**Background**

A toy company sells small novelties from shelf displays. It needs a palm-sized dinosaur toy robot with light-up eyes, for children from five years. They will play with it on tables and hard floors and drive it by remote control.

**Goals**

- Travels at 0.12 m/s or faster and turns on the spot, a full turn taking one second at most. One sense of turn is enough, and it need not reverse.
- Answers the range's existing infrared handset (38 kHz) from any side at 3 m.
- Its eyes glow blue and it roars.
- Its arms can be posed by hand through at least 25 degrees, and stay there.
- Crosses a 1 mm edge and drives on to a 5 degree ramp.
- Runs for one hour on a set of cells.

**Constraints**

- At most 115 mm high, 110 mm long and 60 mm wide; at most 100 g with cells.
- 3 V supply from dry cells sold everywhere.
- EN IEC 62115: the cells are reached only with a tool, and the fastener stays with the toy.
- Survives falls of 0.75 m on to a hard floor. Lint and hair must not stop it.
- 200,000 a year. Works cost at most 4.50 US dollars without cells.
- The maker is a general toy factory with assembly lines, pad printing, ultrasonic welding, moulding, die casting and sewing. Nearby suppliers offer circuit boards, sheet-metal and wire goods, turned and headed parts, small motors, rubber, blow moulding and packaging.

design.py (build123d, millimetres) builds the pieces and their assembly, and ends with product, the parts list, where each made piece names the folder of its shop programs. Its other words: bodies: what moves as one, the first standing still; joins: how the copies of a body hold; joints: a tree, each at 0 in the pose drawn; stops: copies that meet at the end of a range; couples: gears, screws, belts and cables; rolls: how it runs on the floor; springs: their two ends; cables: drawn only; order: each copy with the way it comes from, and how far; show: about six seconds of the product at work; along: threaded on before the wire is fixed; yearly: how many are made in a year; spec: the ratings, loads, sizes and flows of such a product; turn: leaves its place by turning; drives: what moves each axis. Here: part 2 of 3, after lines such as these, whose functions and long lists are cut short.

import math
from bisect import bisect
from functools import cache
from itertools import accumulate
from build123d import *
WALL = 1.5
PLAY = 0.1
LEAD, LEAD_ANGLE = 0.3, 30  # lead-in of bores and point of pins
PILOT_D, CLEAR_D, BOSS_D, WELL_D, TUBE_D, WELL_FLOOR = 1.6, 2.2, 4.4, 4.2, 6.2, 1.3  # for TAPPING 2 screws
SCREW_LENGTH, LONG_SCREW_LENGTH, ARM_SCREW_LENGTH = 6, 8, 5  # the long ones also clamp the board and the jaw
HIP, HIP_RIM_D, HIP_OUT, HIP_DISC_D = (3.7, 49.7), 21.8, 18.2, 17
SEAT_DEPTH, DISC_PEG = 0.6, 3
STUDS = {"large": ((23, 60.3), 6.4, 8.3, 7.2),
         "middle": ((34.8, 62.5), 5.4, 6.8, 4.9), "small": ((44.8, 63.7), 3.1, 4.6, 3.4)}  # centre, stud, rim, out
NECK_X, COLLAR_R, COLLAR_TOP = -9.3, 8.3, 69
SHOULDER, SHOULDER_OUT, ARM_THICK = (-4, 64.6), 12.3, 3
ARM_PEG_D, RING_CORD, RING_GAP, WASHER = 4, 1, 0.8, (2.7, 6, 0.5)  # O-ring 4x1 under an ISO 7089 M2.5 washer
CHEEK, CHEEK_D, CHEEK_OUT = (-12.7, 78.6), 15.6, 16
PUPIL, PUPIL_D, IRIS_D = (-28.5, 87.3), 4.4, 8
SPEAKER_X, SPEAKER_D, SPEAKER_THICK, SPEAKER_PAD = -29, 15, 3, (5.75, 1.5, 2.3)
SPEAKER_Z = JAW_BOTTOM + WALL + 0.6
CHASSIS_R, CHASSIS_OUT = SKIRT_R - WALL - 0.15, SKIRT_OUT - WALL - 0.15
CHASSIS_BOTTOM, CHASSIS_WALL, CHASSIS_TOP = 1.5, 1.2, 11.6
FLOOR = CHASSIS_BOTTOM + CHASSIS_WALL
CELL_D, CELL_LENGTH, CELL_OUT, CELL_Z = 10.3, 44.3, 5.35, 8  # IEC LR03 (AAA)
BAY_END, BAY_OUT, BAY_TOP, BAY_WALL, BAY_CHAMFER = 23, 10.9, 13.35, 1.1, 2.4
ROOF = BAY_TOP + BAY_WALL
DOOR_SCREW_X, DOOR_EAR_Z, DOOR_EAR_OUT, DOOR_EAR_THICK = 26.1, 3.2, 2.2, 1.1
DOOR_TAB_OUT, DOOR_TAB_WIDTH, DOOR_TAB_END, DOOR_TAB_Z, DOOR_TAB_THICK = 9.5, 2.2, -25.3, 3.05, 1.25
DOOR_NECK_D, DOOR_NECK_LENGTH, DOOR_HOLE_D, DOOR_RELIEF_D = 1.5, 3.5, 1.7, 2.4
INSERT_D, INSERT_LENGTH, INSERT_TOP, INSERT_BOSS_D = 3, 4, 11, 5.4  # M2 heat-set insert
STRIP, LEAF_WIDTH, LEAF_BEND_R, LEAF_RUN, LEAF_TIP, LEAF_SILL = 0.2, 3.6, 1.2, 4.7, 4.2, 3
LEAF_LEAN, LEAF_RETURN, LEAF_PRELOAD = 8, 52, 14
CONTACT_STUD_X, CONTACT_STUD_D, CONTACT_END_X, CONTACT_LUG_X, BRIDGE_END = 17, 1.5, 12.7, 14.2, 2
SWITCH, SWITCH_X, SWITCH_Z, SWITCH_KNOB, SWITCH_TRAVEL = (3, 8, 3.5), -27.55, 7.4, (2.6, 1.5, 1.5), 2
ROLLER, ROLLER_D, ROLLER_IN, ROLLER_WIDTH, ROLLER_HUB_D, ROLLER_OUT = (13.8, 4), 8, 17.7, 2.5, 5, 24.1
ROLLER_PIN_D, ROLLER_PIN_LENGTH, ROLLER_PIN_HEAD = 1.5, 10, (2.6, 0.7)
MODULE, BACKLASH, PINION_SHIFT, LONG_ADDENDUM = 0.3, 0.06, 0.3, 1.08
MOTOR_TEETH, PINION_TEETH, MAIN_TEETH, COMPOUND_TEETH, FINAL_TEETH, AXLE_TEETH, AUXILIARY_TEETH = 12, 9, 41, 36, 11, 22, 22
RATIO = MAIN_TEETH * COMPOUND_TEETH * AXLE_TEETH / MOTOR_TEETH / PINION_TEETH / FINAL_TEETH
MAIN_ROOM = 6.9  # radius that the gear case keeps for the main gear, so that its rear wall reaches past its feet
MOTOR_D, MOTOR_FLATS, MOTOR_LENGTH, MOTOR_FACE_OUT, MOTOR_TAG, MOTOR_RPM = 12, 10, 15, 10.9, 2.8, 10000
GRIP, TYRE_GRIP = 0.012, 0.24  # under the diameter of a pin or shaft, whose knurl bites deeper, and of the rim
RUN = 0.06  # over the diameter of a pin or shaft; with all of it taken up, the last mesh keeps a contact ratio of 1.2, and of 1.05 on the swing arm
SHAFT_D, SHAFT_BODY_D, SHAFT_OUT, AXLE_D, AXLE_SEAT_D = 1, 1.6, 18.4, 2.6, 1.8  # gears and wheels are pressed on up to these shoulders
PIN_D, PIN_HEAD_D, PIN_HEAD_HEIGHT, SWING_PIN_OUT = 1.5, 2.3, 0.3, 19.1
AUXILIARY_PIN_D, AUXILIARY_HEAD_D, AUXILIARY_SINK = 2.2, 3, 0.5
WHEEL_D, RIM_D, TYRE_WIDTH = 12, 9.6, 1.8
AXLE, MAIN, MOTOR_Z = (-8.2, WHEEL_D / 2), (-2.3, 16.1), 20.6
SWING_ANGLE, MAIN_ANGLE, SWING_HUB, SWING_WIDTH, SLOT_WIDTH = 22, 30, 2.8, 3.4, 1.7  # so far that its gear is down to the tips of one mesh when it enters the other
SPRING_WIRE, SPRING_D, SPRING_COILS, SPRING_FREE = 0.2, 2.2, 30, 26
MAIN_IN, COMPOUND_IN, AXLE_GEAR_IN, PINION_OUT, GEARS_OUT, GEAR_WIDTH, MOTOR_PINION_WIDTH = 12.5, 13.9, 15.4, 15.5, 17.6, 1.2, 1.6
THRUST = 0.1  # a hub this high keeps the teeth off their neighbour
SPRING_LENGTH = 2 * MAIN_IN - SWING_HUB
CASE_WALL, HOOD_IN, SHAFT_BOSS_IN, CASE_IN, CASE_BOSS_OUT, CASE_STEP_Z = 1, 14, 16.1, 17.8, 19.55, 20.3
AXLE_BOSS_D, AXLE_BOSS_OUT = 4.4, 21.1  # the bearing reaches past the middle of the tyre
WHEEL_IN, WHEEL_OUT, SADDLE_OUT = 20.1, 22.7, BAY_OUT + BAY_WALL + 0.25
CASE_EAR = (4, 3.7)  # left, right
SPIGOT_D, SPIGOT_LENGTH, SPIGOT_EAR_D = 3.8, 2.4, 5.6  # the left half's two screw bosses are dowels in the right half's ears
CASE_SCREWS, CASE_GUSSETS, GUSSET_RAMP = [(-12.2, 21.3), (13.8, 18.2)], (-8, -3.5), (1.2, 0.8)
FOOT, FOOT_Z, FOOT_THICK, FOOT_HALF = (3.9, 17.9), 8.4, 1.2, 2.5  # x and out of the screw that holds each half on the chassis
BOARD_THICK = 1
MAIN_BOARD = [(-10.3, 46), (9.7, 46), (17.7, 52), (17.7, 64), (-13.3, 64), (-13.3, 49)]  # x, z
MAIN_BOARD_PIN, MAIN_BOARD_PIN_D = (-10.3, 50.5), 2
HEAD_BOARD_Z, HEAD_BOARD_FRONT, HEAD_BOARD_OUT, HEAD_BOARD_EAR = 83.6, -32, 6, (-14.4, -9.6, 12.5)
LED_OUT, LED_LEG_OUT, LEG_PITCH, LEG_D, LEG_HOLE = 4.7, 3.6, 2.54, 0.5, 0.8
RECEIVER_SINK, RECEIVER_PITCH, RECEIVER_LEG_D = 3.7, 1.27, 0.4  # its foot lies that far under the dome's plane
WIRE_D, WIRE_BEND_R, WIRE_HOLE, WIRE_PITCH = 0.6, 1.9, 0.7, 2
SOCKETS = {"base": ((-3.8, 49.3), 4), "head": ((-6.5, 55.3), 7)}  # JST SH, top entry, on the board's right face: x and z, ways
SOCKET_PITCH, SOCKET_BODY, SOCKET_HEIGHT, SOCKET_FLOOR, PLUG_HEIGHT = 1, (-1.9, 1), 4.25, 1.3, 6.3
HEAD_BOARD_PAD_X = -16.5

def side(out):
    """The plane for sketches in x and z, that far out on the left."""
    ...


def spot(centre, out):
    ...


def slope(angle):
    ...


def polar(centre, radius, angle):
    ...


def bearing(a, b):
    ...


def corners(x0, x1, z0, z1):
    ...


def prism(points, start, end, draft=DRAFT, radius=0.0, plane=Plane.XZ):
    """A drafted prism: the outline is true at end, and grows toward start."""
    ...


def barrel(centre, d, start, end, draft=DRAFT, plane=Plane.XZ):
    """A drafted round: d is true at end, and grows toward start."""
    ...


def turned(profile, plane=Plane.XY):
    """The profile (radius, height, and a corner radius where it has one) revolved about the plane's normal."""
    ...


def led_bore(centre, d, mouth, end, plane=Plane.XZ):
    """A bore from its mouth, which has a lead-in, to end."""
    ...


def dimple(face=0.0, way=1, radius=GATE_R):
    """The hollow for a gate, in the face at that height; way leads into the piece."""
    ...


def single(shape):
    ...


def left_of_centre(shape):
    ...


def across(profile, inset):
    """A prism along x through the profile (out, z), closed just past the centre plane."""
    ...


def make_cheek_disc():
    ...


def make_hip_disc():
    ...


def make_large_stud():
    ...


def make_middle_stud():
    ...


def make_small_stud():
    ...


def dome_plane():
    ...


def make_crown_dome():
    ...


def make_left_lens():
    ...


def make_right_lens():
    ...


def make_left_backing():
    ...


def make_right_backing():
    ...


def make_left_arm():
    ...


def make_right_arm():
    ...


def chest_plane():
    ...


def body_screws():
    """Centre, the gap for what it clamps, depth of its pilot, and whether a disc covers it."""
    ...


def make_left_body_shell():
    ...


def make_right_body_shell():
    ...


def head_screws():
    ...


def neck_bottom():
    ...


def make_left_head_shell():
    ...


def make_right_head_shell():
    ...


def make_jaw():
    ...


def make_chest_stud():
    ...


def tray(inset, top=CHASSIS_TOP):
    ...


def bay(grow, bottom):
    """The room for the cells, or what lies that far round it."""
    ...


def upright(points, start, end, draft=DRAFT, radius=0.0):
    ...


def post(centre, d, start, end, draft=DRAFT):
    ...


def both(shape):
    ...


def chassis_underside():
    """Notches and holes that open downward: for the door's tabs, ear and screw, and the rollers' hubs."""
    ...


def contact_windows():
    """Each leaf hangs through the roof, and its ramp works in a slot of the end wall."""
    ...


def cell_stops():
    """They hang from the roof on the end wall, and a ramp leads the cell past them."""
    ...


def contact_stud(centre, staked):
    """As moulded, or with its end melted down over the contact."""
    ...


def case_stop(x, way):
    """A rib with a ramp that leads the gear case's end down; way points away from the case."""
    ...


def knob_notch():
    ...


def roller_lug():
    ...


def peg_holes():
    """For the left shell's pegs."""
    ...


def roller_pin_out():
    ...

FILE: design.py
@cache
def make_chassis(staked=True):
    depth, width, height = SWITCH
    chord, trough = math.sqrt((WHEEL_D / 2) ** 2 - (AXLE[1] - FLOOR) ** 2) + 0.5, 2 * tip_r(AXLE_TEETH) + 0.4
    with BuildPart() as chassis:
        add(tray(0))
        fillet([e for face in chassis.faces().sort_by(Axis.Z)[:2] for e in face.edges() if e.geom_type != GeomType.LINE or abs(e.center().Y) > 1], 0.7)
        add(tray(CHASSIS_WALL, CHASSIS_TOP + 1), mode=Mode.SUBTRACT)
        add(bay(BAY_WALL, FLOOR - 0.3))
        add(both(roller_lug()))
        add(both(barrel(AXLE, trough + 2, AXLE_GEAR_IN - 1.2, GEARS_OUT + 1, 0).split(Plane.XY.offset(FLOOR - 0.3), Keep.BOTTOM)))  # under the axle gears
        add(upright(corners(BAY_END + 0.5, CHASSIS_R - 0.7, -DOOR_EAR_OUT - 1, DOOR_EAR_OUT + 1), FLOOR - 0.3, DOOR_EAR_Z + 2.3))
        add(post((DOOR_SCREW_X, 0), INSERT_BOSS_D, FLOOR, INSERT_TOP, 0.6) & tray(CHASSIS_WALL / 2))
        for y in (-width / 2 - 0.7, width / 2 + 0.7):  # the switch stands on a rib between two cheeks
            add(upright(corners(-CHASSIS_R + 1.2, SWITCH_X + 0.9, y - 0.5, y + 0.5), FLOOR - 0.1, SWITCH_Z + height - 0.5, 0.6))
        add(upright(corners(-CHASSIS_R + 0.9, -BAY_END - 0.5, -0.5, 0.5), FLOOR, SWITCH_Z + height - 0.5, 0.6))
        add([stop for x, way in zip(case_ends(), (-1, 1)) for stop in both(case_stop(x + way * 0.15, way))])
        add(both(post(FOOT, BOSS_D, FLOOR - 0.3, FOOT_Z, 0.6)))
        add([contact_stud((x, y), staked) for x in (-CONTACT_STUD_X, CONTACT_STUD_X) for y in (-CELL_OUT, CELL_OUT)])
        add(bay(0, 0), mode=Mode.SUBTRACT)
        add(upright(corners(-19, 19, -0.5, 0.5), BAY_TOP + 0.3, BAY_TOP - 2.6))  # parts the cells
        add(cell_stops())
        add(chassis_underside(), mode=Mode.SUBTRACT)
        add(contact_windows(), mode=Mode.SUBTRACT)
        add(led_bore((DOOR_SCREW_X, 0), INSERT_D, INSERT_TOP, INSERT_TOP - INSERT_LENGTH, Plane.XY), mode=Mode.SUBTRACT)
        add(both(post(FOOT, PILOT_D - 0.1, FOOT_Z + 0.1, FLOOR, 0.6)), mode=Mode.SUBTRACT)
        add(both(upright(corners(AXLE[0] - chord, AXLE[0] + chord, WHEEL_IN - 0.35, WHEEL_OUT + 0.3), 0, FLOOR + 0.1, 0)), mode=Mode.SUBTRACT)
        add(both(barrel(AXLE, trough, AXLE_GEAR_IN - 0.3, GEARS_OUT + 0.15, 0)), mode=Mode.SUBTRACT)
        add(both(upright(corners(ROLLER[0] - ROLLER_D / 2 - 0.3, ROLLER[0] + ROLLER_D / 2 + 0.3,
                                 ROLLER_IN - 0.2, ROLLER_IN + ROLLER_WIDTH + 0.3), 0, FLOOR + 0.1, 0)), mode=Mode.SUBTRACT)
        add(upright(corners(SWITCH_X - 0.05, SWITCH_X + depth + PLAY, -width / 2 - PLAY, width / 2 + PLAY), ROOF + 1, SWITCH_Z, 0.6), mode=Mode.SUBTRACT)
        add(knob_notch(), mode=Mode.SUBTRACT)
        add([hole for left in peg_holes() for hole in both(left)], mode=Mode.SUBTRACT)
        # Each roller's pin stops on the floor of its hole.
        add(both(led_bore(ROLLER, ROLLER_PIN_D - GRIP, ROLLER_IN - 0.2, roller_pin_out() - ROLLER_PIN_LENGTH)), mode=Mode.SUBTRACT)
    return single(chassis.part)


def make_battery_door():
    end, out = BAY_END - 0.05, BAY_OUT - 0.03
    root, tab_top, ear_top = -BAY_END - BAY_WALL + 0.1, DOOR_TAB_Z + DOOR_TAB_THICK, DOOR_EAR_Z + DOOR_EAR_THICK
    with BuildPart() as door:
        add(upright(corners(-end, end, -out, out), CHASSIS_BOTTOM, FLOOR, 0, 0.5))
        for y in (-DOOR_TAB_OUT, DOOR_TAB_OUT):
            add(prism([(-end + 0.6, CHASSIS_BOTTOM), (-end + 0.6, FLOOR - 0.1), (-end - 0.1, tab_top), (DOOR_TAB_END + 0.4, tab_top), (DOOR_TAB_END, tab_top - 0.5),
                       (DOOR_TAB_END, DOOR_TAB_Z), (root, DOOR_TAB_Z), (root + 0.3, CHASSIS_BOTTOM + 0.2), (-end - 0.1, CHASSIS_BOTTOM)],
                      y - DOOR_TAB_WIDTH / 2, y + DOOR_TAB_WIDTH / 2, 0))
        add(prism([(end - 0.5, CHASSIS_BOTTOM), (end + 0.9, CHASSIS_BOTTOM), (end + 1, DOOR_EAR_Z), (CHASSIS_R - 0.4, DOOR_EAR_Z), (CHASSIS_R - 0.4, ear_top),
                   (end - 0.3, ear_top)], -DOOR_EAR_OUT, DOOR_EAR_OUT, 0))
        add(upright(corners(-19, 19, -0.5, 0.5), FLOOR - 0.3, FLOOR + 2))  # stiffens it, between the cells
        add(led_bore((DOOR_SCREW_X, 0), DOOR_HOLE_D, DOOR_EAR_Z, ear_top + 1, Plane.XY), mode=Mode.SUBTRACT)
    return single(door.part)


def contact_leaf():
    """One leaf on its flange, seen from the side. The flange lies on z = 0, and its hole is the origin."""
    r, t = LEAF_BEND_R, STRIP
    first = (leaf_root(), -r)
    start = polar(first, r, -LEAF_LEAN)
    end = polar(start, LEAF_RUN, -90 - LEAF_LEAN)
    second = polar(end, r + t, -LEAF_LEAN)
    tip_angle = 180 - LEAF_LEAN + LEAF_RETURN
    with BuildSketch(Plane.XZ) as sketch:
        with BuildLine():
            tips = []
            for level, near, far in ((0, r, r + t), (t, r + t, r)):
                Line((CONTACT_END_X - CONTACT_STUD_X, level), (first[0], level))
                CenterArc(first, near, 90, -90 - LEAF_LEAN)
                Line(polar(first, near, -LEAF_LEAN), polar(second, far, 180 - LEAF_LEAN))
                CenterArc(second, far, 180 - LEAF_LEAN, LEAF_RETURN)
                tips.append(polar(polar(second, far, tip_angle), LEAF_TIP, tip_angle + 90))
                Line(polar(second, far, tip_angle), tips[-1])
            Line(*tips)
            Line((CONTACT_END_X - CONTACT_STUD_X, 0), (CONTACT_END_X - CONTACT_STUD_X, t))
        make_face()
    return sketch.sketch.face()


def leaf_root():
    """Where the flange ends, so that the leaf's knee touches the cell."""
    lean = math.radians(LEAF_LEAN)
    knee = (2 * LEAF_BEND_R + STRIP) * math.cos(lean) - LEAF_RUN * math.sin(lean) - LEAF_BEND_R - STRIP
    return round(CELL_LENGTH / 2 - CONTACT_STUD_X - knee, 2)


def make_cell_contact():
    with BuildPart() as contact:
        extrude(contact_leaf(), LEAF_WIDTH / 2, both=True)
        with Locations((0, 0, STRIP)):
            Hole((CONTACT_STUD_D + PLAY) / 2, STRIP)
        with Locations((CONTACT_LUG_X - CONTACT_STUD_X, 0, STRIP)):
            Hole(LEG_HOLE / 2, STRIP)
    return contact.part


def make_bridge_contact():
    with BuildPart() as contact:
        for y in (-CELL_OUT, CELL_OUT):
            extrude(contact_leaf().translate((0, y, 0)), LEAF_WIDTH / 2, both=True)
        add(upright(corners(CONTACT_END_X - CONTACT_STUD_X, BRIDGE_END, -CELL_OUT, CELL_OUT), 0, STRIP, 0))
        with Locations((0, -CELL_OUT, STRIP), (0, CELL_OUT, STRIP)):
            Hole((CONTACT_STUD_D + PLAY) / 2, STRIP)
    return contact.part


def make_roller():
    bore, r, hub, length = ROLLER_PIN_D / 2 + 0.08, ROLLER_D / 2, ROLLER_HUB_D / 2, ROLLER_OUT - ROLLER_IN
    seat, head = roller_pin_out() - ROLLER_IN - PLAY, ROLLER_PIN_HEAD[0] / 2 + 0.15
    with BuildPart() as roller:
        add(turned([(bore, 0), (r, 0, 0.4), (r, ROLLER_WIDTH, 0.4), (hub, ROLLER_WIDTH), (hub - 0.05, length, 0.3), (head, length), (head, seat), (bore, seat)]))
        add(dimple(), mode=Mode.SUBTRACT)
    return roller.part


def make_roller_pin():
    r, (d, height) = ROLLER_PIN_D / 2, ROLLER_PIN_HEAD
    with BuildPart() as pin:
        add(turned([(0, -ROLLER_PIN_LENGTH), (r - 0.2, -ROLLER_PIN_LENGTH), (r, 0.35 - ROLLER_PIN_LENGTH), (r, 0), (d / 2, 0), (d / 2, height, 0.3), (0, height)]))
    return pin.part


# ---------------------------------------------------------------- drive

def shift(teeth):
    return PINION_SHIFT if teeth in (MOTOR_TEETH, PINION_TEETH, FINAL_TEETH) else 0


def addendum(teeth):
    """The last stage has long teeth, which stay in mesh as its bearings give."""
    return LONG_ADDENDUM if teeth in (FINAL_TEETH, AXLE_TEETH, AUXILIARY_TEETH) else 1


def apart(a, b):
    return MODULE * ((a + b) / 2 + shift(a) + shift(b))


def tip_r(teeth):
    return MODULE * (teeth / 2 + addendum(teeth) + shift(teeth))


def meeting(a, ra, b, rb):
    """The point at those distances from a and b, on the right of the way from a to b."""
    d = math.dist(a, b)
    return polar(a, ra, bearing(a, b) - math.degrees(math.acos((ra * ra + d * d - rb * rb) / (2 * ra * d))))


def meshed(driver, driver_angle, driver_teeth, centre, teeth):
    """The angle of a gear at centre at which its teeth fall into the driver's."""
    way = bearing(driver, centre)
    return way + 180 + 180 / teeth + (way - driver_angle) * driver_teeth / teeth


SWING_R = apart(PINION_TEETH, COMPOUND_TEETH)
COMPOUND = meeting(MAIN, SWING_R, AXLE, apart(FINAL_TEETH, AXLE_TEETH))
MID_SWING, SWUNG = (polar(MAIN, SWING_R, bearing(MAIN, COMPOUND) - SWING_ANGLE * share) for share in (0.5, 1))
AUXILIARY = meeting(SWUNG, apart(FINAL_TEETH, AUXILIARY_TEETH), AXLE, apart(AXLE_TEETH, AUXILIARY_TEETH) + 0.03)
MOTOR = polar(MAIN, apart(MOTOR_TEETH, MAIN_TEETH), math.degrees(math.asin((MOTOR_Z - MAIN[1]) / apart(MOTOR_TEETH, MAIN_TEETH))))
COMPOUND_ANGLE = meshed(MAIN, MAIN_ANGLE, PINION_TEETH, COMPOUND, COMPOUND_TEETH)
AXLE_ANGLE = meshed(COMPOUND, COMPOUND_ANGLE, FINAL_TEETH, AXLE, AXLE_TEETH)
AUXILIARY_ANGLE = meshed(AXLE, AXLE_ANGLE, AXLE_TEETH, AUXILIARY, AUXILIARY_TEETH)
MOTOR_ANGLE = meshed(MAIN, MAIN_ANGLE, MAIN_TEETH, MOTOR, MOTOR_TEETH)


def toothed(teeth, start=0.0):
    """A face with involute teeth of 20 degrees, the first on +X."""
    pitch, pressure = MODULE * teeth / 2, math.radians(20)
    base, root, tip = pitch * math.cos(pressure), tip_r(teeth) - (2 * addendum(teeth) + 0.25) * MODULE, tip_r(teeth)
    involute = lambda angle: math.tan(angle) - angle
    at_pitch = (MODULE * (math.pi / 2 + 2 * shift(teeth) * math.tan(pressure)) - (0 if shift(teeth) else BACKLASH)) / (2 * pitch)
    # Under the base circle the flanks run parallel, which keeps the root full.
    half = lambda r: math.degrees(at_pitch + involute(pressure) - involute(math.acos(min(base / r, 1)))) * max(base / r, 1)
    foot, edges = max(base, root), []
    for k in range(teeth):
        point = lambda r, way, n=k: (*polar((0, 0), r, 360 * n / teeth + way * half(r)), start)
        flank = lambda way: [point(r, way) for r in (foot, (foot + tip) / 2, tip)]
        edges += [Edge.make_line(point(root, way), point(foot, way)) for way in (-1, 1) if foot > root]
        edges += [Edge.make_three_point_arc(*flank(-1)), Edge.make_three_point_arc(*flank(1))]
        edges += [Edge.make_line(point(tip, -1), point(tip, 1)), Edge.make_line(point(root, 1), point(root, -1, k + 1))]
    return Face(Wire(edges))


def hub_bore(d, mouth, end):
    return led_bore((0, 0), d, mouth, end, Plane.XY)


def pinion(teeth, width):
    with BuildPart() as gear:
        extrude(toothed(teeth), width, dir=(0, 0, 1))
        add(hub_bore(SHAFT_D - GRIP, 0, width + 1), mode=Mode.SUBTRACT)
    return gear.part


def make_motor_pinion():
    """Pressed on until it is flush with the shaft's end."""
    return pinion(MOTOR_TEETH, MOTOR_PINION_WIDTH)


def make_pinion():
    return pinion(PINION_TEETH, PINION_OUT - MAIN_IN - GEAR_WIDTH)


def make_main_gear():
    with BuildPart() as gear:
        extrude(toothed(MAIN_TEETH), GEAR_WIDTH, dir=(0, 0, 1))
        extrude(toothed(PINION_TEETH), PINION_OUT - MAIN_IN, dir=(0, 0, 1))
        add([hub_bore(SHAFT_D - GRIP, 0, 9), dimple()], mode=Mode.SUBTRACT)
    return gear.part


def make_compound_gear():
    length = GEARS_OUT - COMPOUND_IN
    with BuildPart() as gear:
        extrude(toothed(COMPOUND_TEETH), GEAR_WIDTH, dir=(0, 0, 1))
        extrude(toothed(FINAL_TEETH), length, dir=(0, 0, 1))
        add(post((0, 0), PIN_D + 1, -THRUST, length + THRUST, 0))
        add([hub_bore(PIN_D + RUN, -THRUST, length / 2), hub_bore(PIN_D + RUN, length + THRUST, length / 2), dimple()], mode=Mode.SUBTRACT)
    return gear.part


def make_axle_gear():
    width = GEARS_OUT - AXLE_GEAR_IN
    with BuildPart() as gear:
        extrude(toothed(AXLE_TEETH), width, dir=(0, 0, 1))
        add(post((0, 0), AXLE_D + 1.2, width, width + THRUST, 0))
        add([hub_bore(AXLE_SEAT_D - GRIP, width + THRUST, -1), dimple()], mode=Mode.SUBTRACT)
    return gear.part


def make_auxiliary_gear():
    """The head of its pin lies in its inner face, and keeps it in the case."""
    width = GEARS_OUT - AXLE_GEAR_IN
    with BuildPart() as gear:
        extrude(toothed(AUXILIARY_TEETH), width, dir=(0, 0, 1))
        add(post((0, 0), AUXILIARY_PIN_D + 0.7, width, width + THRUST, 0))
        add([post((0, 0), AUXILIARY_HEAD_D + 0.2, -1, AUXILIARY_SINK, 2), hub_bore(AUXILIARY_PIN_D + RUN, AUXILIARY_SINK, 9)], mode=Mode.SUBTRACT)
        add(dimple(width, -1), mode=Mode.SUBTRACT)
    return gear.part


def make_swing_arm():
    with BuildPart() as arm:
        with BuildSketch():
            with Locations((SWING_R / 2, 0)):
                SlotCenterToCenter(SWING_R, SWING_WIDTH)
        extrude(amount=GEAR_WIDTH)
        add(post((0, 0), SWING_WIDTH - 0.1, 0, -SWING_HUB, 0))
        add([hub_bore(SHAFT_BODY_D + RUN, -SWING_HUB, 9), led_bore((SWING_R, 0), PIN_D - GRIP, 0, 9, Plane.XY)], mode=Mode.SUBTRACT)
    return arm.part


def make_drag_spring():
    with BuildPart() as spring:
        with BuildSketch():
            Circle(SPRING_D / 2)
            Circle(SPRING_D / 2 - SPRING_WIRE, mode=Mode.SUBTRACT)
        extrude(amount=SPRING_LENGTH)
    return spring.part


def stepped(*steps):
    """The profile of a pin from its steps (diameter, from, to) along z. Its ends are pointed, unless they are heads."""
    profile = [point for d, start, end in steps for point in ((d / 2, start), (d / 2, end))]
    point, (first, start, _), (last, _, end) = LEAD * slope(LEAD_ANGLE), steps[0], steps[-1]
    if first < steps[1][0]:
        profile[:1] = [(first / 2 - point, start), (first / 2, start + LEAD)]
    return [(0, start), *profile[:-1], (last / 2, end - LEAD), (last / 2 - point, end), (0, end)]


def headed(profile):
    with BuildPart() as piece:
        add(turned(profile))
    return piece.part


# Along z, which runs from the left to the right on the cross shaft, inward on the compound pin, and outward on the others
CROSS_SHAFT = [(SHAFT_D, -SHAFT_OUT, -MAIN_IN), (SHAFT_BODY_D, -MAIN_IN, MAIN_IN + GEAR_WIDTH), (SHAFT_D, MAIN_IN + GEAR_WIDTH, SHAFT_OUT)]
JOURNAL = (GEARS_OUT + THRUST - AXLE_GEAR_IN, AXLE_BOSS_OUT + PLAY - AXLE_GEAR_IN)
HALF_AXLE = [(AXLE_SEAT_D, 0, JOURNAL[0]), (AXLE_D, *JOURNAL), (AXLE_SEAT_D, JOURNAL[1], WHEEL_OUT - AXLE_GEAR_IN)]
COMPOUND_PIN = [(PIN_HEAD_D, -PIN_HEAD_HEIGHT, 0), (PIN_D, 0, CASE_BOSS_OUT - COMPOUND_IN)]
SWING_PIN = [(PIN_HEAD_D, -PIN_HEAD_HEIGHT, 0), (PIN_D, 0, SWING_PIN_OUT - MAIN_IN)]
AUXILIARY_NECK = AXLE_GEAR_IN + AUXILIARY_SINK - PLAY - CASE_IN
AUXILIARY_PIN = [(AUXILIARY_HEAD_D, AUXILIARY_NECK - AUXILIARY_SINK + PLAY, AUXILIARY_NECK), (AUXILIARY_PIN_D, AUXILIARY_NECK, 0), (PIN_D, 0, CASE_BOSS_OUT - CASE_IN)]


def make_cross_shaft():
    return headed(stepped(*CROSS_SHAFT))


def make_compound_pin():
    return headed(stepped(*COMPOUND_PIN))


def make_swing_pin():
    return headed(stepped(*SWING_PIN))


def make_auxiliary_pin():
    return headed(stepped(*AUXILIARY_PIN))


def make_half_axle():
    return headed(stepped(*HALF_AXLE))


def make_wheel():
    width, rim, hub = WHEEL_OUT - WHEEL_IN, RIM_D / 2, AXLE_BOSS_OUT + PLAY - WHEEL_IN
    with BuildPart() as wheel:
        add(turned([(0, hub), (AXLE_BOSS_D / 2 + 0.5, hub), (AXLE_BOSS_D / 2 + 0.6, width - 1.1), (rim - 1.1, width - 1.1), (rim - 1.05, 0), (rim - 0.3, 0), (rim, 0.3),
                    (rim, TYRE_WIDTH), (rim + 0.6, TYRE_WIDTH), (rim + 0.6, width), (0, width)]))
        add([hub_bore(AXLE_SEAT_D - GRIP, hub, 9), dimple(width, -1)], mode=Mode.SUBTRACT)
    return wheel.part


def make_tyre():
    with BuildPart() as tyre:
        add(turned([((RIM_D - TYRE_GRIP) / 2, 0), (WHEEL_D / 2, 0, 0.5), (WHEEL_D / 2, TYRE_WIDTH, 0.5), ((RIM_D - TYRE_GRIP) / 2, TYRE_WIDTH)]))
    return tyre.part


def motor_seat(grow, start, end, draft=0.6):
    half = MOTOR_FLATS / 2 + grow
    flats = prism(corners(MOTOR[0] - 9, MOTOR[0] + 9, MOTOR[1] - half, MOTOR[1] + half), start, end, draft)
    return single(barrel(MOTOR, MOTOR_D + 2 * grow, start, end, draft) & flats)


def case_ends():
    """Front and rear of the gear case, where it stands on the chassis."""
    return AUXILIARY[0] - tip_r(AUXILIARY_TEETH) - 0.25 - CASE_WALL, MAIN[0] + MAIN_ROOM + 0.4 + CASE_WALL


def case_form(grow):
    """The room for motor and gears in the left half, or what lies that far round it."""
    (front, rear), gap = case_ends(), 0.25 + grow
    front, rear = front + CASE_WALL - grow, rear - CASE_WALL + grow
    hood, deep, bottom = HOOD_IN + grow, CASE_IN + grow, -2 - grow
    with BuildPart() as form:
        add(motor_seat(grow - 0.02, -1, hood))
        add(barrel(MAIN, 2 * (MAIN_ROOM + gap), -1, hood, 0.6))
        add(prism(corners(AXLE[0], rear, bottom, MAIN[1] + 1), -1, hood, 0.6))
        add(barrel(MID_SWING, 2 * (tip_r(COMPOUND_TEETH) + math.dist(MID_SWING, SWUNG) + gap), -1, deep, 0.6))
        step, back = CASE_STEP_Z - CASE_WALL + grow, MAIN[0] + 2.6 + grow
        add(prism([(front, bottom), (back, bottom), (back, step), (AXLE[0] - grow, step), (AXLE[0] - grow, AUXILIARY[1]), (front, AUXILIARY[1])], -1, deep, 0.6))
        add(barrel(AUXILIARY, 2 * (tip_r(AUXILIARY_TEETH) + gap - 0.05), -1, deep, 0.6))
    return single(form.part)


def case_opening():
    """The saddle over the cells and their contacts, and the open bottom."""
    out, tilt, lip = SADDLE_OUT, slope(0.6), polar(MID_SWING, 8.6, 130)
    saddle = across([(-3, -9), (25, -9), (25, FLOOR + (25 - out) * tilt), (out, FLOOR), (out, ROOF + 0.03), (-3, ROOF + 0.03 + (out + 3) * tilt)], 0)
    return single(saddle + prism([MID_SWING, lip, (-25, lip[1]), (-25, MID_SWING[1])], -3, out, 0.6))


def swing_slot():
    """Its ends stop the swing pin, and so set the depth of mesh; its sides leave the pin free, and its mouth has a lead-in."""
    reach = SWING_ANGLE / 2 - math.degrees((SLOT_WIDTH - PIN_D - 0.02) / 2 / SWING_R)
    path = Edge.make_three_point_arc(*(polar(MAIN, SWING_R, bearing(MAIN, MID_SWING) + way * reach) for way in (1, 0, -1)))
    levels = []
    for out, grow in ((CASE_IN - PLAY, (LEAD + PLAY) * slope(LEAD_ANGLE)), (CASE_IN + LEAD, 0), (CASE_IN + 3, 0)):
        with BuildSketch(side(out)) as sketch:
            SlotArc(path, SLOT_WIDTH + 2 * grow)
        levels.append(sketch.sketch.face().outer_wire())
    return Solid.make_loft(levels, ruled=True)


def case_foot():
    """It lies on a boss of the chassis; its slot for the screw opens sideways, as the mould does."""
    (x, out), half = FOOT, CLEAR_D / 2
    foot = prism(corners(x - FOOT_HALF - 0.6, x + FOOT_HALF - 0.5, FOOT_Z + 0.04, FOOT_Z + FOOT_THICK - 0.04), HOOD_IN + 0.5, out + BOSS_D / 2, 0.6)
    slot = [(x - half - 0.05, -out - 3), (x + half + 0.05, -out - 3), (x + half, half - out, half - 0.05), (x - half, half - out, half - 0.05)]
    return single(foot - upright(slot, FOOT_Z - 1, FOOT_Z + 3, 0))


def wire_notch():
    return prism(corners(MOTOR[0] - 3.2, MOTOR[0] + 3.2, MOTOR[1] + 4, MOTOR[1] + 8), -2, 8.5, 0.6)


def gear_case(left):
    """Either half, drawn on the left."""
    pin = COMPOUND if left else AUXILIARY
    stop = MOTOR_FACE_OUT if left else MOTOR_LENGTH - MOTOR_FACE_OUT
    spigot = [(0, -0.5), (SPIGOT_D / 2, -0.5), (SPIGOT_D / 2, SPIGOT_LENGTH - 0.6), (SPIGOT_D / 2 - 0.35, SPIGOT_LENGTH), (0, SPIGOT_LENGTH)]
    with BuildPart() as case:
        add(case_form(CASE_WALL))
        for centre, root in zip(CASE_SCREWS, (polar(MAIN, SWING_R / 2, bearing(MAIN, MID_SWING)), MOTOR)):
            length, way = CASE_EAR[not left], bearing(centre, root)
            add(barrel(centre, BOSS_D if left else SPIGOT_EAR_D, -1, length))
            add(prism([polar(polar(centre, run, way), 1.8, way + turn) for run, turn in ((0, 90), (0, -90), (4.5, -90), (4.5, 90))], -1, length))
        add([barrel(AXLE, AXLE_BOSS_D, CASE_IN + 0.5, AXLE_BOSS_OUT), barrel(pin, 3.6, CASE_IN + 0.5, CASE_BOSS_OUT), barrel(MAIN, 2.8, CASE_IN + 0.5, CASE_BOSS_OUT)])
        add(case_foot())
        add(case_form(0), mode=Mode.SUBTRACT)
        add(barrel(MAIN, 2.8, CASE_IN + 0.5, SHAFT_BOSS_IN))
        for angle in (-25, 25):  # the motor's end bears on two ribs
            add(prism([polar(polar(MOTOR, r, angle), 0.45, angle + turn) for r, turn in ((4.2, 90), (4.2, -90), (6.4, -90), (6.4, 90))], HOOD_IN + 0.5, stop + 0.05, 0.6))
        add(left_of_centre(case.part - case_opening()), mode=Mode.REPLACE)
        # The cross shaft's ends bear on the floors of its bores.
        add([led_bore(AXLE, AXLE_D + RUN, CASE_IN, 22), led_bore(MAIN, SHAFT_D + RUN, SHAFT_BOSS_IN, SHAFT_OUT + PLAY)], mode=Mode.SUBTRACT)
        if left:
            add([turned(spigot, Plane(spot(centre, 0), z_dir=(0, 1, 0))) for centre in CASE_SCREWS])
            add([barrel(centre, PILOT_D - 0.1, -SPIGOT_LENGTH - 1, CASE_EAR[0] + 0.2, 0.6) for centre in CASE_SCREWS], mode=Mode.SUBTRACT)
            add(led_bore(pin, PIN_D - GRIP, CASE_BOSS_OUT, CASE_IN - 1), mode=Mode.SUBTRACT)
        else:
            add([led_bore(centre, SPIGOT_D + PLAY, 0, SPIGOT_LENGTH + PLAY) for centre in CASE_SCREWS], mode=Mode.SUBTRACT)
            add([barrel(centre, CLEAR_D, -1, CASE_EAR[1] + 1, 0) for centre in CASE_SCREWS], mode=Mode.SUBTRACT)
            add([led_bore(pin, PIN_D - GRIP, CASE_IN, 22), swing_slot(), wire_notch()], mode=Mode.SUBTRACT)
    return single(case.part)


def make_left_gear_case():
    return gear_case(True)


def make_right_gear_case():
    return mirror(gear_case(False), Plane.XZ)


# ---------------------------------------------------------------- boards

def socket_ways(name):
    """x and z of each lead of that plug, from the front."""
    (x, z), ways = SOCKETS[name]
    return [(x + (k - (ways - 1) / 2) * SOCKET_PITCH, z - sum(SOCKET_BODY) / 2) for k in range(ways)]


def make_main_board():
    with BuildPart() as board:
        add(upright(MAIN_BOARD, 0, BOARD_THICK, 0))
        add([post(HIP, CLEAR_D, -1, 2, 0), post(MAIN_BOARD_PIN, MAIN_BOARD_PIN_D, -1, 2, 0)], mode=Mode.SUBTRACT)
    return board.part


def head_board_outline():
    x0, x1, out = HEAD_BOARD_EAR
    half = [(HEAD_BOARD_FRONT, HEAD_BOARD_OUT), (x0, HEAD_BOARD_OUT, 0.6), (x0, out), (x1, out)]
    return half + [(p[0], -p[1], *p[2:]) for p in half[::-1]]


def head_board_wires():
    return [(HEAD_BOARD_PAD_X, (k - 2) * WIRE_PITCH) for k in range(5)]


def led_legs(way):
    return [(PUPIL[0] + k * LEG_PITCH / 2, way * LED_LEG_OUT) for k in (-way, way)]


def receiver_foot():
    return dome_plane().from_local_coords((0, 0, -RECEIVER_SINK))


def receiver_legs():
    return [(round(receiver_foot().X, 2), k * RECEIVER_PITCH) for k in (-1, 0, 1)]


def make_head_board():
    with BuildPart() as board:
        add(upright(head_board_outline(), 0, BOARD_THICK, 0))
        add([post(pad, WIRE_HOLE, -1, 2, 0) for pad in head_board_wires() + receiver_legs()], mode=Mode.SUBTRACT)
        add([post(leg, LEG_HOLE, -1, 2, 0) for leg in led_legs(-1) + led_legs(1)], mode=Mode.SUBTRACT)
    return board.part


# ---------------------------------------------------------------- bought parts

def block(x0, x1, y0, y1, z0, z1):
    return Solid.make_box(x1 - x0, y1 - y0, z1 - z0, Plane((x0, y0, z0)))


def make_screw(length=SCREW_LENGTH):
    return turned([(0, -length), (0.2, -length), (1, 1.6 - length), (1, 0), (1.9, 0), (1.9, 0.96), (1.3, 1.66), (0, 1.66)]).cut(
        block(-1, 1, -0.2, 0.2, 0.8, 2), block(-0.2, 0.2, -1, 1, 0.8, 2))


def make_door_screw():
    neck = DOOR_NECK_D / 2
    with BuildPart() as screw:
        add(turned([(0, -SCREW_LENGTH), (0.75, -SCREW_LENGTH), (1, 0.25 - SCREW_LENGTH), (1, -DOOR_NECK_LENGTH), (neck, -DOOR_NECK_LENGTH), (neck, 0),
                    (2, 0), (2, 0.7), (1.2, 1.6), (0, 1.6)]))
        add([block(-1, 1, -0.2, 0.2, 0.8, 2), block(-0.2, 0.2, -1, 1, 0.8, 2)], mode=Mode.SUBTRACT)
    return screw.part


def make_insert():
    return turned(corners(1, INSERT_D / 2, -INSERT_LENGTH, 0))


def plug_nose(ways, grip=0.0):
    """What of a plug goes into its socket, where friction locks it; two ribs on one side key it."""
    half, (back, front) = (ways + 1) * SOCKET_PITCH / 2 + grip, SOCKET_BODY
    ribs = [block(x - 0.25, x + 0.25, front - 0.8, front - 0.3, SOCKET_FLOOR, SOCKET_HEIGHT) for x in (0.25 - half, half - 0.25)]
    return single(block(-half, half, back + 0.4 - grip, front - 0.7 + grip, SOCKET_FLOOR, SOCKET_HEIGHT).fuse(*ribs))


def make_socket(ways):
    half, (back, front) = (ways + 2) * SOCKET_PITCH / 2, SOCKET_BODY
    with BuildPart() as socket:
        add(block(-half, half, back, front, 0, SOCKET_HEIGHT))
        with Locations((0, front, 0.1)):
            with GridLocations(SOCKET_PITCH, 0, ways, 1):
                Box(0.2, 1.4, 0.2)
        add(plug_nose(ways), mode=Mode.SUBTRACT)
    return socket.part


def make_plug(ways):
    half, (back, front) = (ways + 2) * SOCKET_PITCH / 2, SOCKET_BODY
    with BuildPart() as plug:
        add(plug_nose(ways, GRIP))
        add(block(-half, half, back, front, SOCKET_HEIGHT, PLUG_HEIGHT))
    return plug.part


def make_washer():
    bore, d, thick = WASHER
    return turned(corners(bore / 2, d / 2, 0, thick))


def make_cell():
    r = CELL_D / 2
    return turned([(0, 0), (r - 0.4, 0), (r, 0.5), (r, 42.6), (r - 0.4, 43.1), (1.85, 43.1), (1.85, CELL_LENGTH), (0, CELL_LENGTH)])


def make_motor():
    with BuildPart() as motor:
        with BuildSketch():
            Circle(MOTOR_D / 2)
            Rectangle(MOTOR_D, MOTOR_FLATS, mode=Mode.INTERSECT)
        extrude(amount=-MOTOR_LENGTH)
        add(post((0, 0), 4, 0, 0.8, 0))
        add([block(x - 0.15, x + 0.15, -0.75, 0.75, -MOTOR_LENGTH - 2, -MOTOR_LENGTH) for x in (-MOTOR_TAG, MOTOR_TAG)])
        add(post((0, 0), SHAFT_D + 0.04, -MOTOR_LENGTH + 1, 1, 0), mode=Mode.SUBTRACT)
    return motor.part


def make_motor_shaft():
    return post((0, 0), SHAFT_D, -MOTOR_LENGTH + 1.05, MAIN_IN + GEAR_WIDTH + PLAY - MOTOR_FACE_OUT, 0)


def make_capacitor():
    with BuildPart() as capacitor:
        add(turned([(0, 0.2), (1.9, 0.2, 0.6), (1.9, 1.8, 0.6), (0, 1.8)]))
        add(block(-2.65, 2.65, -0.2, 0.2, 0.8, 1.2))
    return capacitor.part


def make_switch():
    depth, width, height = SWITCH
    _, knob, tall = SWITCH_KNOB
    with BuildPart() as switch:
        add(block(0, depth, -width / 2, width / 2, 0, height))
        add([block(depth / 2 - 0.2, depth / 2 + 0.2, y - 0.3, y + 0.3, height, height + 2) for y in (-2, 0, 2)])
        run = (knob + SWITCH_TRAVEL) / 2
        add([block(-1, 1.5, -run, run, (height - tall) / 2 - 0.03, (height + tall) / 2 + 0.03),
             block(0.47, 1.53, -run - 0.5, run + 0.5, 0.5, height - 0.5)], mode=Mode.SUBTRACT)
    return switch.part


def make_switch_slider():
    (length, width, tall), height = SWITCH_KNOB, SWITCH[2]
    return single(block(-length, 1, -width / 2, width / 2, (height - tall) / 2, (height + tall) / 2) + block(0.5, 1.5, -width / 2 - 0.4, width / 2 + 0.4, 0.55, height - 0.55))


def make_speaker():
    r, (x, out, top) = SPEAKER_D / 2, SPEAKER_PAD
    with BuildPart() as speaker:
        add(turned([(0, 0.5), (r - 1, 0.5), (r - 1, 0), (r, 0), (r, 1.7), (4.5, 2), (4.5, SPEAKER_THICK), (0, SPEAKER_THICK)]))
        add([block(x - 0.75, x + 0.75, y - 0.6, y + 0.6, 1.5, top) for y in (-out, out)])
    return speaker.part


def lamp():
    """The body of a 3 mm leaded part."""
    return turned([(0, 0), (1.9, 0), (1.9, 1), (1.45, 1), (1.45, 5.16, 1.4), (0, 5.16)])


def make_led():
    """Lamp along +Z, with its legs formed toward -Y."""
    drop, back, half = PUPIL[1] - HEAD_BOARD_Z + 0.8, LED_OUT - LED_LEG_OUT, LEG_D / 2
    with BuildPart() as led:
        add(lamp())
        for x in (-LEG_PITCH / 2, LEG_PITCH / 2):
            add([block(x - half, x + half, -half, half, -back - half, 0), block(x - half, x + half, -drop, half, -back - half, -back + half)])
    return led.part


def make_receiver():
    """It stands on straight legs, which are cut short under the board to clear the speaker's leads."""
    drop, half = receiver_foot().Z - HEAD_BOARD_Z + 0.5, RECEIVER_LEG_D / 2
    with BuildPart() as receiver:
        add(lamp())
        add([block(-half, half, y - half, y + half, -drop, 0) for _, y in receiver_legs()])
    return receiver.part


# ---------------------------------------------------------------- assembly

LEFT, RIGHT = -1, 1
SIDES = (LEFT, RIGHT)


def at(centre, y):
    return [centre[0], y, centre[1]]

def facing(centre, y, way, angle=0):
    """A piece's Z along way * y, its X at that angle from +x toward +z."""
    return Plane(at(centre, y), x_dir=at(polar((0, 0), 1, angle), 0), z_dir=(0, way, 0)).location


def outward(centre, out, way, angle=0):
    return facing(centre, way * out, way, angle)


MOTOR_BACK = MOTOR_LENGTH - MOTOR_FACE_OUT
RING_OUT = SHOULDER_OUT - WALL - RING_GAP

if __name__ == "__main__":
    cheek_disc, hip_disc, large_stud, middle_stud, small_stud = make_cheek_disc(), make_hip_disc(), make_large_stud(), make_middle_stud(), make_small_stud()
    compound_gear, axle_gear, half_axle, wheel, tyre = make_compound_gear(), make_axle_gear(), make_half_axle(), make_wheel(), make_tyre()
    roller, roller_pin, cell_contact, cell, led = make_roller(), make_roller_pin(), make_cell_contact(), make_cell(), make_led()
    screw, long_screw, arm_screw = make_screw(), make_screw(LONG_SCREW_LENGTH), make_screw(ARM_SCREW_LENGTH)
    washer, o_ring = make_washer(), Solid.make_torus((ARM_PEG_D + RING_CORD) / 2, RING_CORD / 2)
    assembly = Compound(children=[
        Location() * make_left_body_shell(),  # Left body shell-1
        Location() * make_right_body_shell(),  # Right body shell-1
        Location() * make_left_head_shell(),  # Left head shell-1
        Location() * make_right_head_shell(),  # Right head shell-1
        Location() * make_jaw(),  # Jaw-1
        Location() * make_left_lens(),  # Left eye lens-1
        Location() * make_right_lens(),  # Right eye lens-1
        Location() * make_left_backing(),  # Left eye backing-1
        Location() * make_right_backing(),  # Right eye backing-1
        dome_plane().location * make_crown_dome(),  # Crown dome-1
        chest_plane().location * make_chest_stud(),  # Chest stud-1
        *[outward(CHEEK, CHEEK_OUT, way) * cheek_disc for way in SIDES],  # Cheek disc
        *[outward(HIP, HIP_OUT - SEAT_DEPTH, way) * hip_disc for way in SIDES],  # Hip disc
        *[outward(STUDS["large"][0], STUDS["large"][3] - SEAT_DEPTH, way) * large_stud for way in SIDES],  # Large stud
        *[outward(STUDS["middle"][0], STUDS["middle"][3] - SEAT_DEPTH, way) * middle_stud for way in SIDES],  # Middle stud
        *[outward(STUDS["small"][0], STUDS["small"][3] - SEAT_DEPTH, way) * small_stud for way in SIDES],  # Small stud
        Location() * make_left_arm(),  # Left arm-1
        Location() * make_right_arm(),  # Right arm-1
        *[outward(SHOULDER, RING_OUT + RING_GAP / 2, way) * o_ring for way in SIDES],  # Friction ring
        *[facing(SHOULDER, way * RING_OUT, -way) * washer for way in SIDES],  # Arm washer
        *[facing(SHOULDER, way * (RING_OUT - WASHER[2]), -way) * arm_screw for way in SIDES],  # Arm screw
        *[outward(centre, gap + WELL_FLOOR, RIGHT) * screw for centre, gap, _, _ in body_screws() + head_screws() if not gap],  # Shell screw
        *[outward(centre, gap + WELL_FLOOR, RIGHT) * long_screw for centre, gap, _, _ in body_screws() + head_screws() if gap],  # Long screw
        Location() * make_chassis(),  # Chassis-1
        Location() * make_battery_door(),  # Battery door-1
        Location((DOOR_SCREW_X, 0, DOOR_EAR_Z), (180, 0, 0)) * make_door_screw(),  # Door screw-1
        Location((DOOR_SCREW_X, 0, INSERT_TOP)) * make_insert(),  # Door insert-1
        *[Location((-CONTACT_STUD_X, way * CELL_OUT, ROOF), (0, 0, 180)) * cell_contact for way in SIDES],  # Cell contact
        Location((CONTACT_STUD_X, 0, ROOF)) * make_bridge_contact(),  # Bridge contact-1
        *[Location((-way * CELL_LENGTH / 2, way * CELL_OUT, CELL_Z), (0, way * 90, 0)) * cell for way in SIDES],  # Cell
        Location((SWITCH_X, 0, SWITCH_Z)) * make_switch(),  # Switch-1
        Location((SWITCH_X, RIGHT * SWITCH_TRAVEL / 2, SWITCH_Z)) * make_switch_slider(),  # Switch slider-1
        *[outward(ROLLER, ROLLER_IN, way) * roller for way in SIDES],  # Roller
        *[outward(ROLLER, roller_pin_out(), way) * roller_pin for way in SIDES],  # Roller pin
        Location() * make_left_gear_case(),  # Left gear case-1
        Location() * make_right_gear_case(),  # Right gear case-1
        *[outward(centre, CASE_EAR[1], RIGHT) * screw for centre in CASE_SCREWS],  # Case screw
        *[Location((FOOT[0], way * FOOT[1], FOOT_Z + FOOT_THICK)) * screw for way in SIDES],  # Foot screw
        outward(MOTOR, MOTOR_FACE_OUT, LEFT) * make_motor(),  # Motor-1
        outward(MOTOR, MOTOR_FACE_OUT, LEFT) * make_motor_shaft(),  # Motor shaft-1
        outward(MOTOR, MOTOR_BACK, RIGHT) * make_capacitor(),  # Motor capacitor-1
        outward(MOTOR, MAIN_IN + GEAR_WIDTH + PLAY - MOTOR_PINION_WIDTH, LEFT, MOTOR_ANGLE) * make_motor_pinion(),  # Motor pinion-1
        outward(MAIN, MAIN_IN + GEAR_WIDTH, RIGHT, MAIN_ANGLE) * make_pinion(),  # Pinion-1
        outward(MAIN, MAIN_IN, LEFT, MAIN_ANGLE) * make_main_gear(),  # Main gear-1
        facing(MAIN, 0, RIGHT) * make_cross_shaft(),  # Cross shaft-1
        outward(MAIN, MAIN_IN, RIGHT, bearing(MAIN, COMPOUND)) * make_swing_arm(),  # Swing arm-1
        facing(MAIN, LEFT * MAIN_IN, RIGHT) * make_drag_spring(),  # Drag spring-1
        *[outward(COMPOUND, COMPOUND_IN, way, COMPOUND_ANGLE) * compound_gear for way in SIDES],  # Compound gear
        outward(AUXILIARY, AXLE_GEAR_IN, RIGHT, AUXILIARY_ANGLE) * make_auxiliary_gear(),  # Auxiliary gear-1
        facing(COMPOUND, LEFT * CASE_BOSS_OUT, RIGHT) * make_compound_pin(),  # Compound pin-1
        outward(COMPOUND, MAIN_IN, RIGHT) * make_swing_pin(),  # Swing pin-1
        outward(AUXILIARY, CASE_IN, RIGHT) * make_auxiliary_pin(),  # Auxiliary pin-1
        *[outward(AXLE, AXLE_GEAR_IN, way, AXLE_ANGLE) * axle_gear for way in SIDES],  # Axle gear
        *[outward(AXLE, AXLE_GEAR_IN, way) * half_axle for way in SIDES],  # Half axle
        *[outward(AXLE, WHEEL_IN, way) * wheel for way in SIDES],  # Wheel
        *[outward(AXLE, WHEEL_IN, way) * tyre for way in SIDES],  # Tyre
        side(-BOARD_THICK / 2).location * make_main_board(),  # Main board-1
        outward(SOCKETS["base"][0], BOARD_THICK / 2, RIGHT) * make_socket(SOCKETS["base"][1]),  # Base socket-1
        outward(SOCKETS["base"][0], BOARD_THICK / 2, RIGHT) * make_plug(SOCKETS["base"][1]),  # Base plug-1
        outward(SOCKETS["head"][0], BOARD_THICK / 2, RIGHT) * make_socket(SOCKETS["head"][1]),  # Head socket-1
        outward(SOCKETS["head"][0], BOARD_THICK / 2, RIGHT) * make_plug(SOCKETS["head"][1]),  # Head plug-1
        Location((0, 0, HEAD_BOARD_Z)) * make_head_board(),  # Head board-1
        *[outward(PUPIL, LED_OUT, way, 90 + 90 * way) * led for way in SIDES],  # Eye LED
        Location(receiver_foot()) * make_receiver(),  # Infrared receiver-1
        Location((SPEAKER_X, 0, SPEAKER_Z)) * make_speaker(),  # Speaker-1
    ])

WHITE, BLACK, NATURAL, LENS, SILVER = "#f0f0f6 plastic", "black plastic", "#e9e4cf plastic", "#4fa3c8 clear plastic", "#b4c6d2 translucent plastic"
ACETAL, STAINLESS, Y = "acetal (POM)", ("stainless steel 304", "stainless steel"), [0, 1, 0]


def made(name, material, finish, **more):
    return {name: {"folder": name.lower().replace(" ", "_"), "material": material, "finish": finish, **more}}


def hinge(name, centre, y, on="frame", **more):
    return {"name": name, "type": "hinge", "on": on, "moves": name, "at": at(centre, y), "axis": Y, **more}


def couple(follows, drive, ratio, *between):
    return {"follows": follows, "drive": drive, "ratio": ratio, "between": list(between)}


def put(*copies, way, travel, **more):
    return {"put": list(copies), "from": list(way), "travel": travel, **more}


def wire(colour, *points):
    """A 30 AWG lead from point to point, with its corners rounded."""
    points = [Vector(p) for p in points]
    ways = [(b - a).normalized() for a, b in zip(points, points[1:])]
    through = [(points[0], ways[0])]
    for corner, before, after in zip(points[1:], ways, ways[1:]):
        reach = max(WIRE_BEND_R * slope(before.get_angle(after) / 2), 0.4)
        through += [(corner - before * reach, before), (corner + after * reach, after)]
    through.append((points[-1], ways[-1]))
    return {"d": WIRE_D, "finish": colour + " plastic", "through": [["frame", [round(v, 2) for v in p], [round(v, 3) for v in way]] for p, way in through]}


def into_plug(name, k, rise):
    """The last three points of a lead, which loops into its plug from that far above it."""
    (x, z), top = socket_ways(name)[k], BOARD_THICK / 2 + PLUG_HEIGHT
    return [(x, top + WIRE_BEND_R + 0.1, z + rise), (x, top + WIRE_BEND_R + 0.1, z), (x, top, z)]


def up_the_neck(k, x, y):
    """From the head's plug, in a loop that lets it be drawn, into its place in the ribbon, and out of the neck's bore at x and y."""
    place = NECK_X + (k - 3) * (WIRE_D + 0.02)
    return [*into_plug("head", k, 4.1)[::-1], (place, 0.95, neck_bottom() - 5), (place, 0.95, neck_bottom() + 0.3), (x, y, 73)]


def base_wires():
    tag_x, tag_z, run_z, motor_y = SWITCH_X + SWITCH[0] / 2, SWITCH_Z + SWITCH[2] + 2, ROOF + 0.7, MOTOR_BACK + 1.5
    (front, rear), motor_z = (MOTOR[0] - MOTOR_TAG, MOTOR[0] + MOTOR_TAG), MOTOR[1] + 0.75
    return [
        wire("red", (-CONTACT_LUG_X, -CELL_OUT, ROOF + STRIP + WIRE_D / 2), (-CONTACT_LUG_X, -2, run_z), (tag_x, -2, run_z), (tag_x, -2, tag_z)),
        wire("red", (tag_x, 0, tag_z), (tag_x, 0, run_z), (-22.5, -1, run_z), (-16.3, -1, run_z), (-16.3, 6.4, 21.3), (-5.2, 6.4, 26.5), *into_plug("base", 0, -7)),
        wire("black", (-CONTACT_LUG_X, CELL_OUT, ROOF + STRIP), (-CONTACT_LUG_X, CELL_OUT, 16.2), (-CONTACT_LUG_X, 7.3, 22), (-4.2, 7.3, 26.5), *into_plug("base", 1, -7)),
        wire("blue", (front, motor_y, motor_z), (front, motor_y, 28), (-3.2, motor_y + 1, 32.5), *into_plug("base", 2, -7)),
        wire("white", (rear, motor_y, motor_z), (rear, motor_y, 26.7), (-2.2, motor_y + 1, 33.5), *into_plug("base", 3, -7))]


def head_wires():
    wires, behind, over = [], CHEEK[0] + TUBE_D / 2 + 0.6, HEAD_BOARD_Z + 3.8
    for k, (colour, y) in enumerate(zip(("grey", "brown"), (-SPEAKER_PAD[1], SPEAKER_PAD[1]))):
        x, under = SPEAKER_X + SPEAKER_PAD[0], HEAD_BOARD_Z - 1.1
        wires.append(wire(colour, *up_the_neck(k, NECK_X - 1.2, y / 2), (behind, y, 77), (behind, y, under), (x - 2.2, y, under), (x, y, SPEAKER_Z + SPEAKER_PAD[2])))
    for k, (colour, (x, y)) in enumerate(zip(("yellow", "red", "black", "green", "orange"), head_board_wires())):
        wires.append(wire(colour, *up_the_neck(k + 2, NECK_X + 0.7, 0.4 * y), (behind + 1, y, 77), (behind + 1, y, over), (x, y, over), (x, y, HEAD_BOARD_Z)))
    return wires


FROM_LEFT, FROM_RIGHT, FROM_ABOVE, FROM_BELOW = (0, -1, 0), (0, 1, 0), (0, 0, 1), (0, 0, -1)
MOTOR_NAME = "brushed DC motor 3 V 0.6 W, 12 x 10 x 15, 10000 rpm, knurled shaft"
SWITCH_NAME = "slide switch SPDT, 0.5 A switched and 1 A carried, 8 x 3 x 3.5"
WHEEL_SPEED = round(6 * MOTOR_RPM / RATIO)
# The motor gives 0.3 mN m running and 1 mN m stalled; the gears pass 60 per cent of it, to both wheels together.
RATED_TORQUE, STALL_TORQUE = (round(torque * RATIO * 0.6, 4) for torque in (0.0003, 0.001))

product = {
    "name": "Mini infrared T-rex robot with lit eyes",
    "yearly": 200000,
    "pieces": {
        **made("Left body shell", "ABS", WHITE), **made("Right body shell", "ABS", WHITE),
        **made("Left head shell", "ABS", WHITE), **made("Right head shell", "ABS", WHITE),
        **made("Jaw", "ABS", BLACK), **made("Left arm", "ABS", BLACK), **made("Right arm", "ABS", BLACK),
        **made("Left eye lens", "PC", LENS), **made("Right eye lens", "PC", LENS),
        **made("Left eye backing", "PC", SILVER), **made("Right eye backing", "PC", SILVER),
        **made("Crown dome", "SAN", BLACK),  # dyed to pass infrared
        **made("Chest stud", "ABS", BLACK), **made("Cheek disc", "ABS", BLACK), **made("Hip disc", "ABS", BLACK),
        **made("Large stud", "ABS", BLACK), **made("Middle stud", "ABS", BLACK), **made("Small stud", "ABS", BLACK),
        **made("Chassis", "ABS", BLACK, set=True), **made("Battery door", "ABS", BLACK),
        **made("Cell contact", "stainless spring steel 301", "nickel", flexible=True), **made("Bridge contact", "stainless spring steel 301", "nickel", flexible=True),
        **made("Roller", ACETAL, NATURAL), **made("Roller pin", "cold-heading steel C10C", "blackened steel"),
        **made("Left gear case", ACETAL, "#d8d8d2 plastic"), **made("Right gear case", ACETAL, "#d8d8d2 plastic"),
        **made("Motor pinion", "PA6", NATURAL), **made("Pinion", "PA6", NATURAL), **made("Main gear", ACETAL, NATURAL), **made("Compound gear", "PA6", NATURAL),
        **made("Auxiliary gear", ACETAL, NATURAL), **made("Axle gear", ACETAL, NATURAL), **made("Swing arm", ACETAL, NATURAL),
        **made("Cross shaft", *STAINLESS), **made("Half axle", *STAINLESS), **made("Drag spring", *STAINLESS),
        **made("Compound pin", *STAINLESS), **made("Swing pin", *STAINLESS), **made("Auxiliary pin", *STAINLESS),
        **made("Wheel", "ABS", BLACK), **made("Tyre", "TPE", "black rubber"),
        **made("Main board", "FR4", "green"), **made("Head board", "FR4", "green"),
        **{name: {"bought": f"TAPPING 2x{SCREW_LENGTH}"} for name in ("Shell screw", "Case screw", "Foot screw")},
        "Door screw": {"bought": f"captive pan head screw M2x{SCREW_LENGTH} with waisted shank", "finish": "zinc steel", "material": "steel", "grams": 0.22,
                       "threads": [{"male": True, "d": 2, "pitch": 0.4, "from": [0, 0, -DOOR_NECK_LENGTH], "to": [0, 0, -SCREW_LENGTH]}]},
        "Door insert": {"bought": f"INSERT M2x{INSERT_LENGTH}"},
        **{f"{name.title()} socket": {"bought": f"JST SH socket BM0{ways}B-SRSS-TB, {ways} ways, 1 A", "finish": NATURAL, "grams": 0.1} for name, (_, ways) in SOCKETS.items()},
        **{f"{name.title()} plug": {"bought": f"JST SH keyed plug SHR-0{ways}V-S, {ways} ways, 1 A", "finish": WHITE, "grams": 0.05} for name, (_, ways) in SOCKETS.items()},
        "Long screw": {"bought": f"TAPPING 2x{LONG_SCREW_LENGTH}"},
        "Arm screw": {"bought": f"TAPPING 2x{ARM_SCREW_LENGTH}"}, "Arm washer": {"bought": "ISO7089 M2.5"}, "Friction ring": {"bought": "ORING 4x1"},
        "Cell": {"bought": "CELL AAA", "grams": 11.5},
        "Motor": {"bought": MOTOR_NAME, "finish": "zinc steel", "material": "steel", "grams": 5.5},
        "Motor shaft": {"bought": MOTOR_NAME, "finish": "stainless steel", "material": "steel", "grams": 0.1},
        "Motor capacitor": {"bought": "ceramic capacitor 100 nF 50 V", "finish": "#c88a3a plastic", "grams": 0.1},
        "Switch": {"bought": SWITCH_NAME, "finish": "blackened steel", "material": "steel", "grams": 0.3},
        "Switch slider": {"bought": SWITCH_NAME, "finish": BLACK, "material": "PA6", "grams": 0.05},
        "Eye LED": {"bought": "blue LED lamp 3 mm 20 mA, legs formed", "finish": "clear blue plastic", "grams": 0.15},
        "Infrared receiver": {"bought": "infrared receiver 38 kHz 5 V, round 3 mm body", "finish": BLACK, "grams": 0.15},
        "Speaker": {"bought": "speaker 15 mm 8 ohm 0.5 W", "finish": "zinc steel", "grams": 1.5},
    },
    "bodies": {
        "frame": ["Chassis-1"],
        "left wheel": ["Axle gear-1", "Half axle-1", "Wheel-1", "Tyre-1"], "right wheel": ["Axle gear-2", "Half axle-2", "Wheel-2", "Tyre-2"],
        "rotor": ["Motor shaft-1", "Motor pinion-1"], "cross shaft": ["Cross shaft-1", "Main gear-1", "Pinion-1", "Drag spring-1"],
        "fixed gear": ["Compound gear-1"], "swing": ["Swing arm-1", "Swing pin-1"], "swing gear": ["Compound gear-2"], "auxiliary gear": ["Auxiliary gear-1"],
        "left roller": ["Roller-1"], "right roller": ["Roller-2"], "power": ["Switch slider-1"],
        "left shoulder": ["Left arm-1", "Arm washer-1", "Arm screw-1"], "right shoulder": ["Right arm-1", "Arm washer-2", "Arm screw-2"],
    },
    "joins": [
        *[[f"{piece}-{k}", f"{half} {shell} shell-1", "glue"] for k, half in ((1, "Left"), (2, "Right"))
          for piece, shell in (("Cheek disc", "head"), ("Hip disc", "body"), ("Large stud", "body"), ("Middle stud", "body"), ("Small stud", "body"))],
        *[[f"{half} eye lens-1", f"{half} {piece}-1", "glue"] for half in ("Left", "Right") for piece in ("head shell", "eye backing")],
        ["Speaker-1", "Jaw-1", "glue"], ["Switch-1", "Chassis-1", "glue"],
        *[[piece, "Chassis-1", "press"] for piece in ("Roller pin-1", "Roller pin-2", "Door insert-1")],
        *[["Chassis-1", piece, "stake"] for piece in ("Cell contact-1", "Cell contact-2", "Bridge contact-1")],
        *[join for name in ("Base", "Head") for join in ([f"{name} socket-1", "Main board-1", "solder"], [f"{name} plug-1", f"{name} socket-1", "press"])],
        *[[f"{a}-{k}", f"{b}-{k}", "press"] for k in (1, 2) for a, b in (("Axle gear", "Half axle"), ("Wheel", "Half axle"), ("Tyre", "Wheel"))],
        ["Motor pinion-1", "Motor shaft-1", "press"], ["Pinion-1", "Cross shaft-1", "press"], ["Main gear-1", "Cross shaft-1", "press"],
        ["Compound pin-1", "Left gear case-1", "press"], ["Auxiliary pin-1", "Right gear case-1", "press"], ["Swing pin-1", "Swing arm-1", "press"],
        *[[piece, "Head board-1", "solder"] for piece in ("Eye LED-1", "Eye LED-2", "Infrared receiver-1")], ["Motor capacitor-1", "Motor-1", "solder"],
    ],
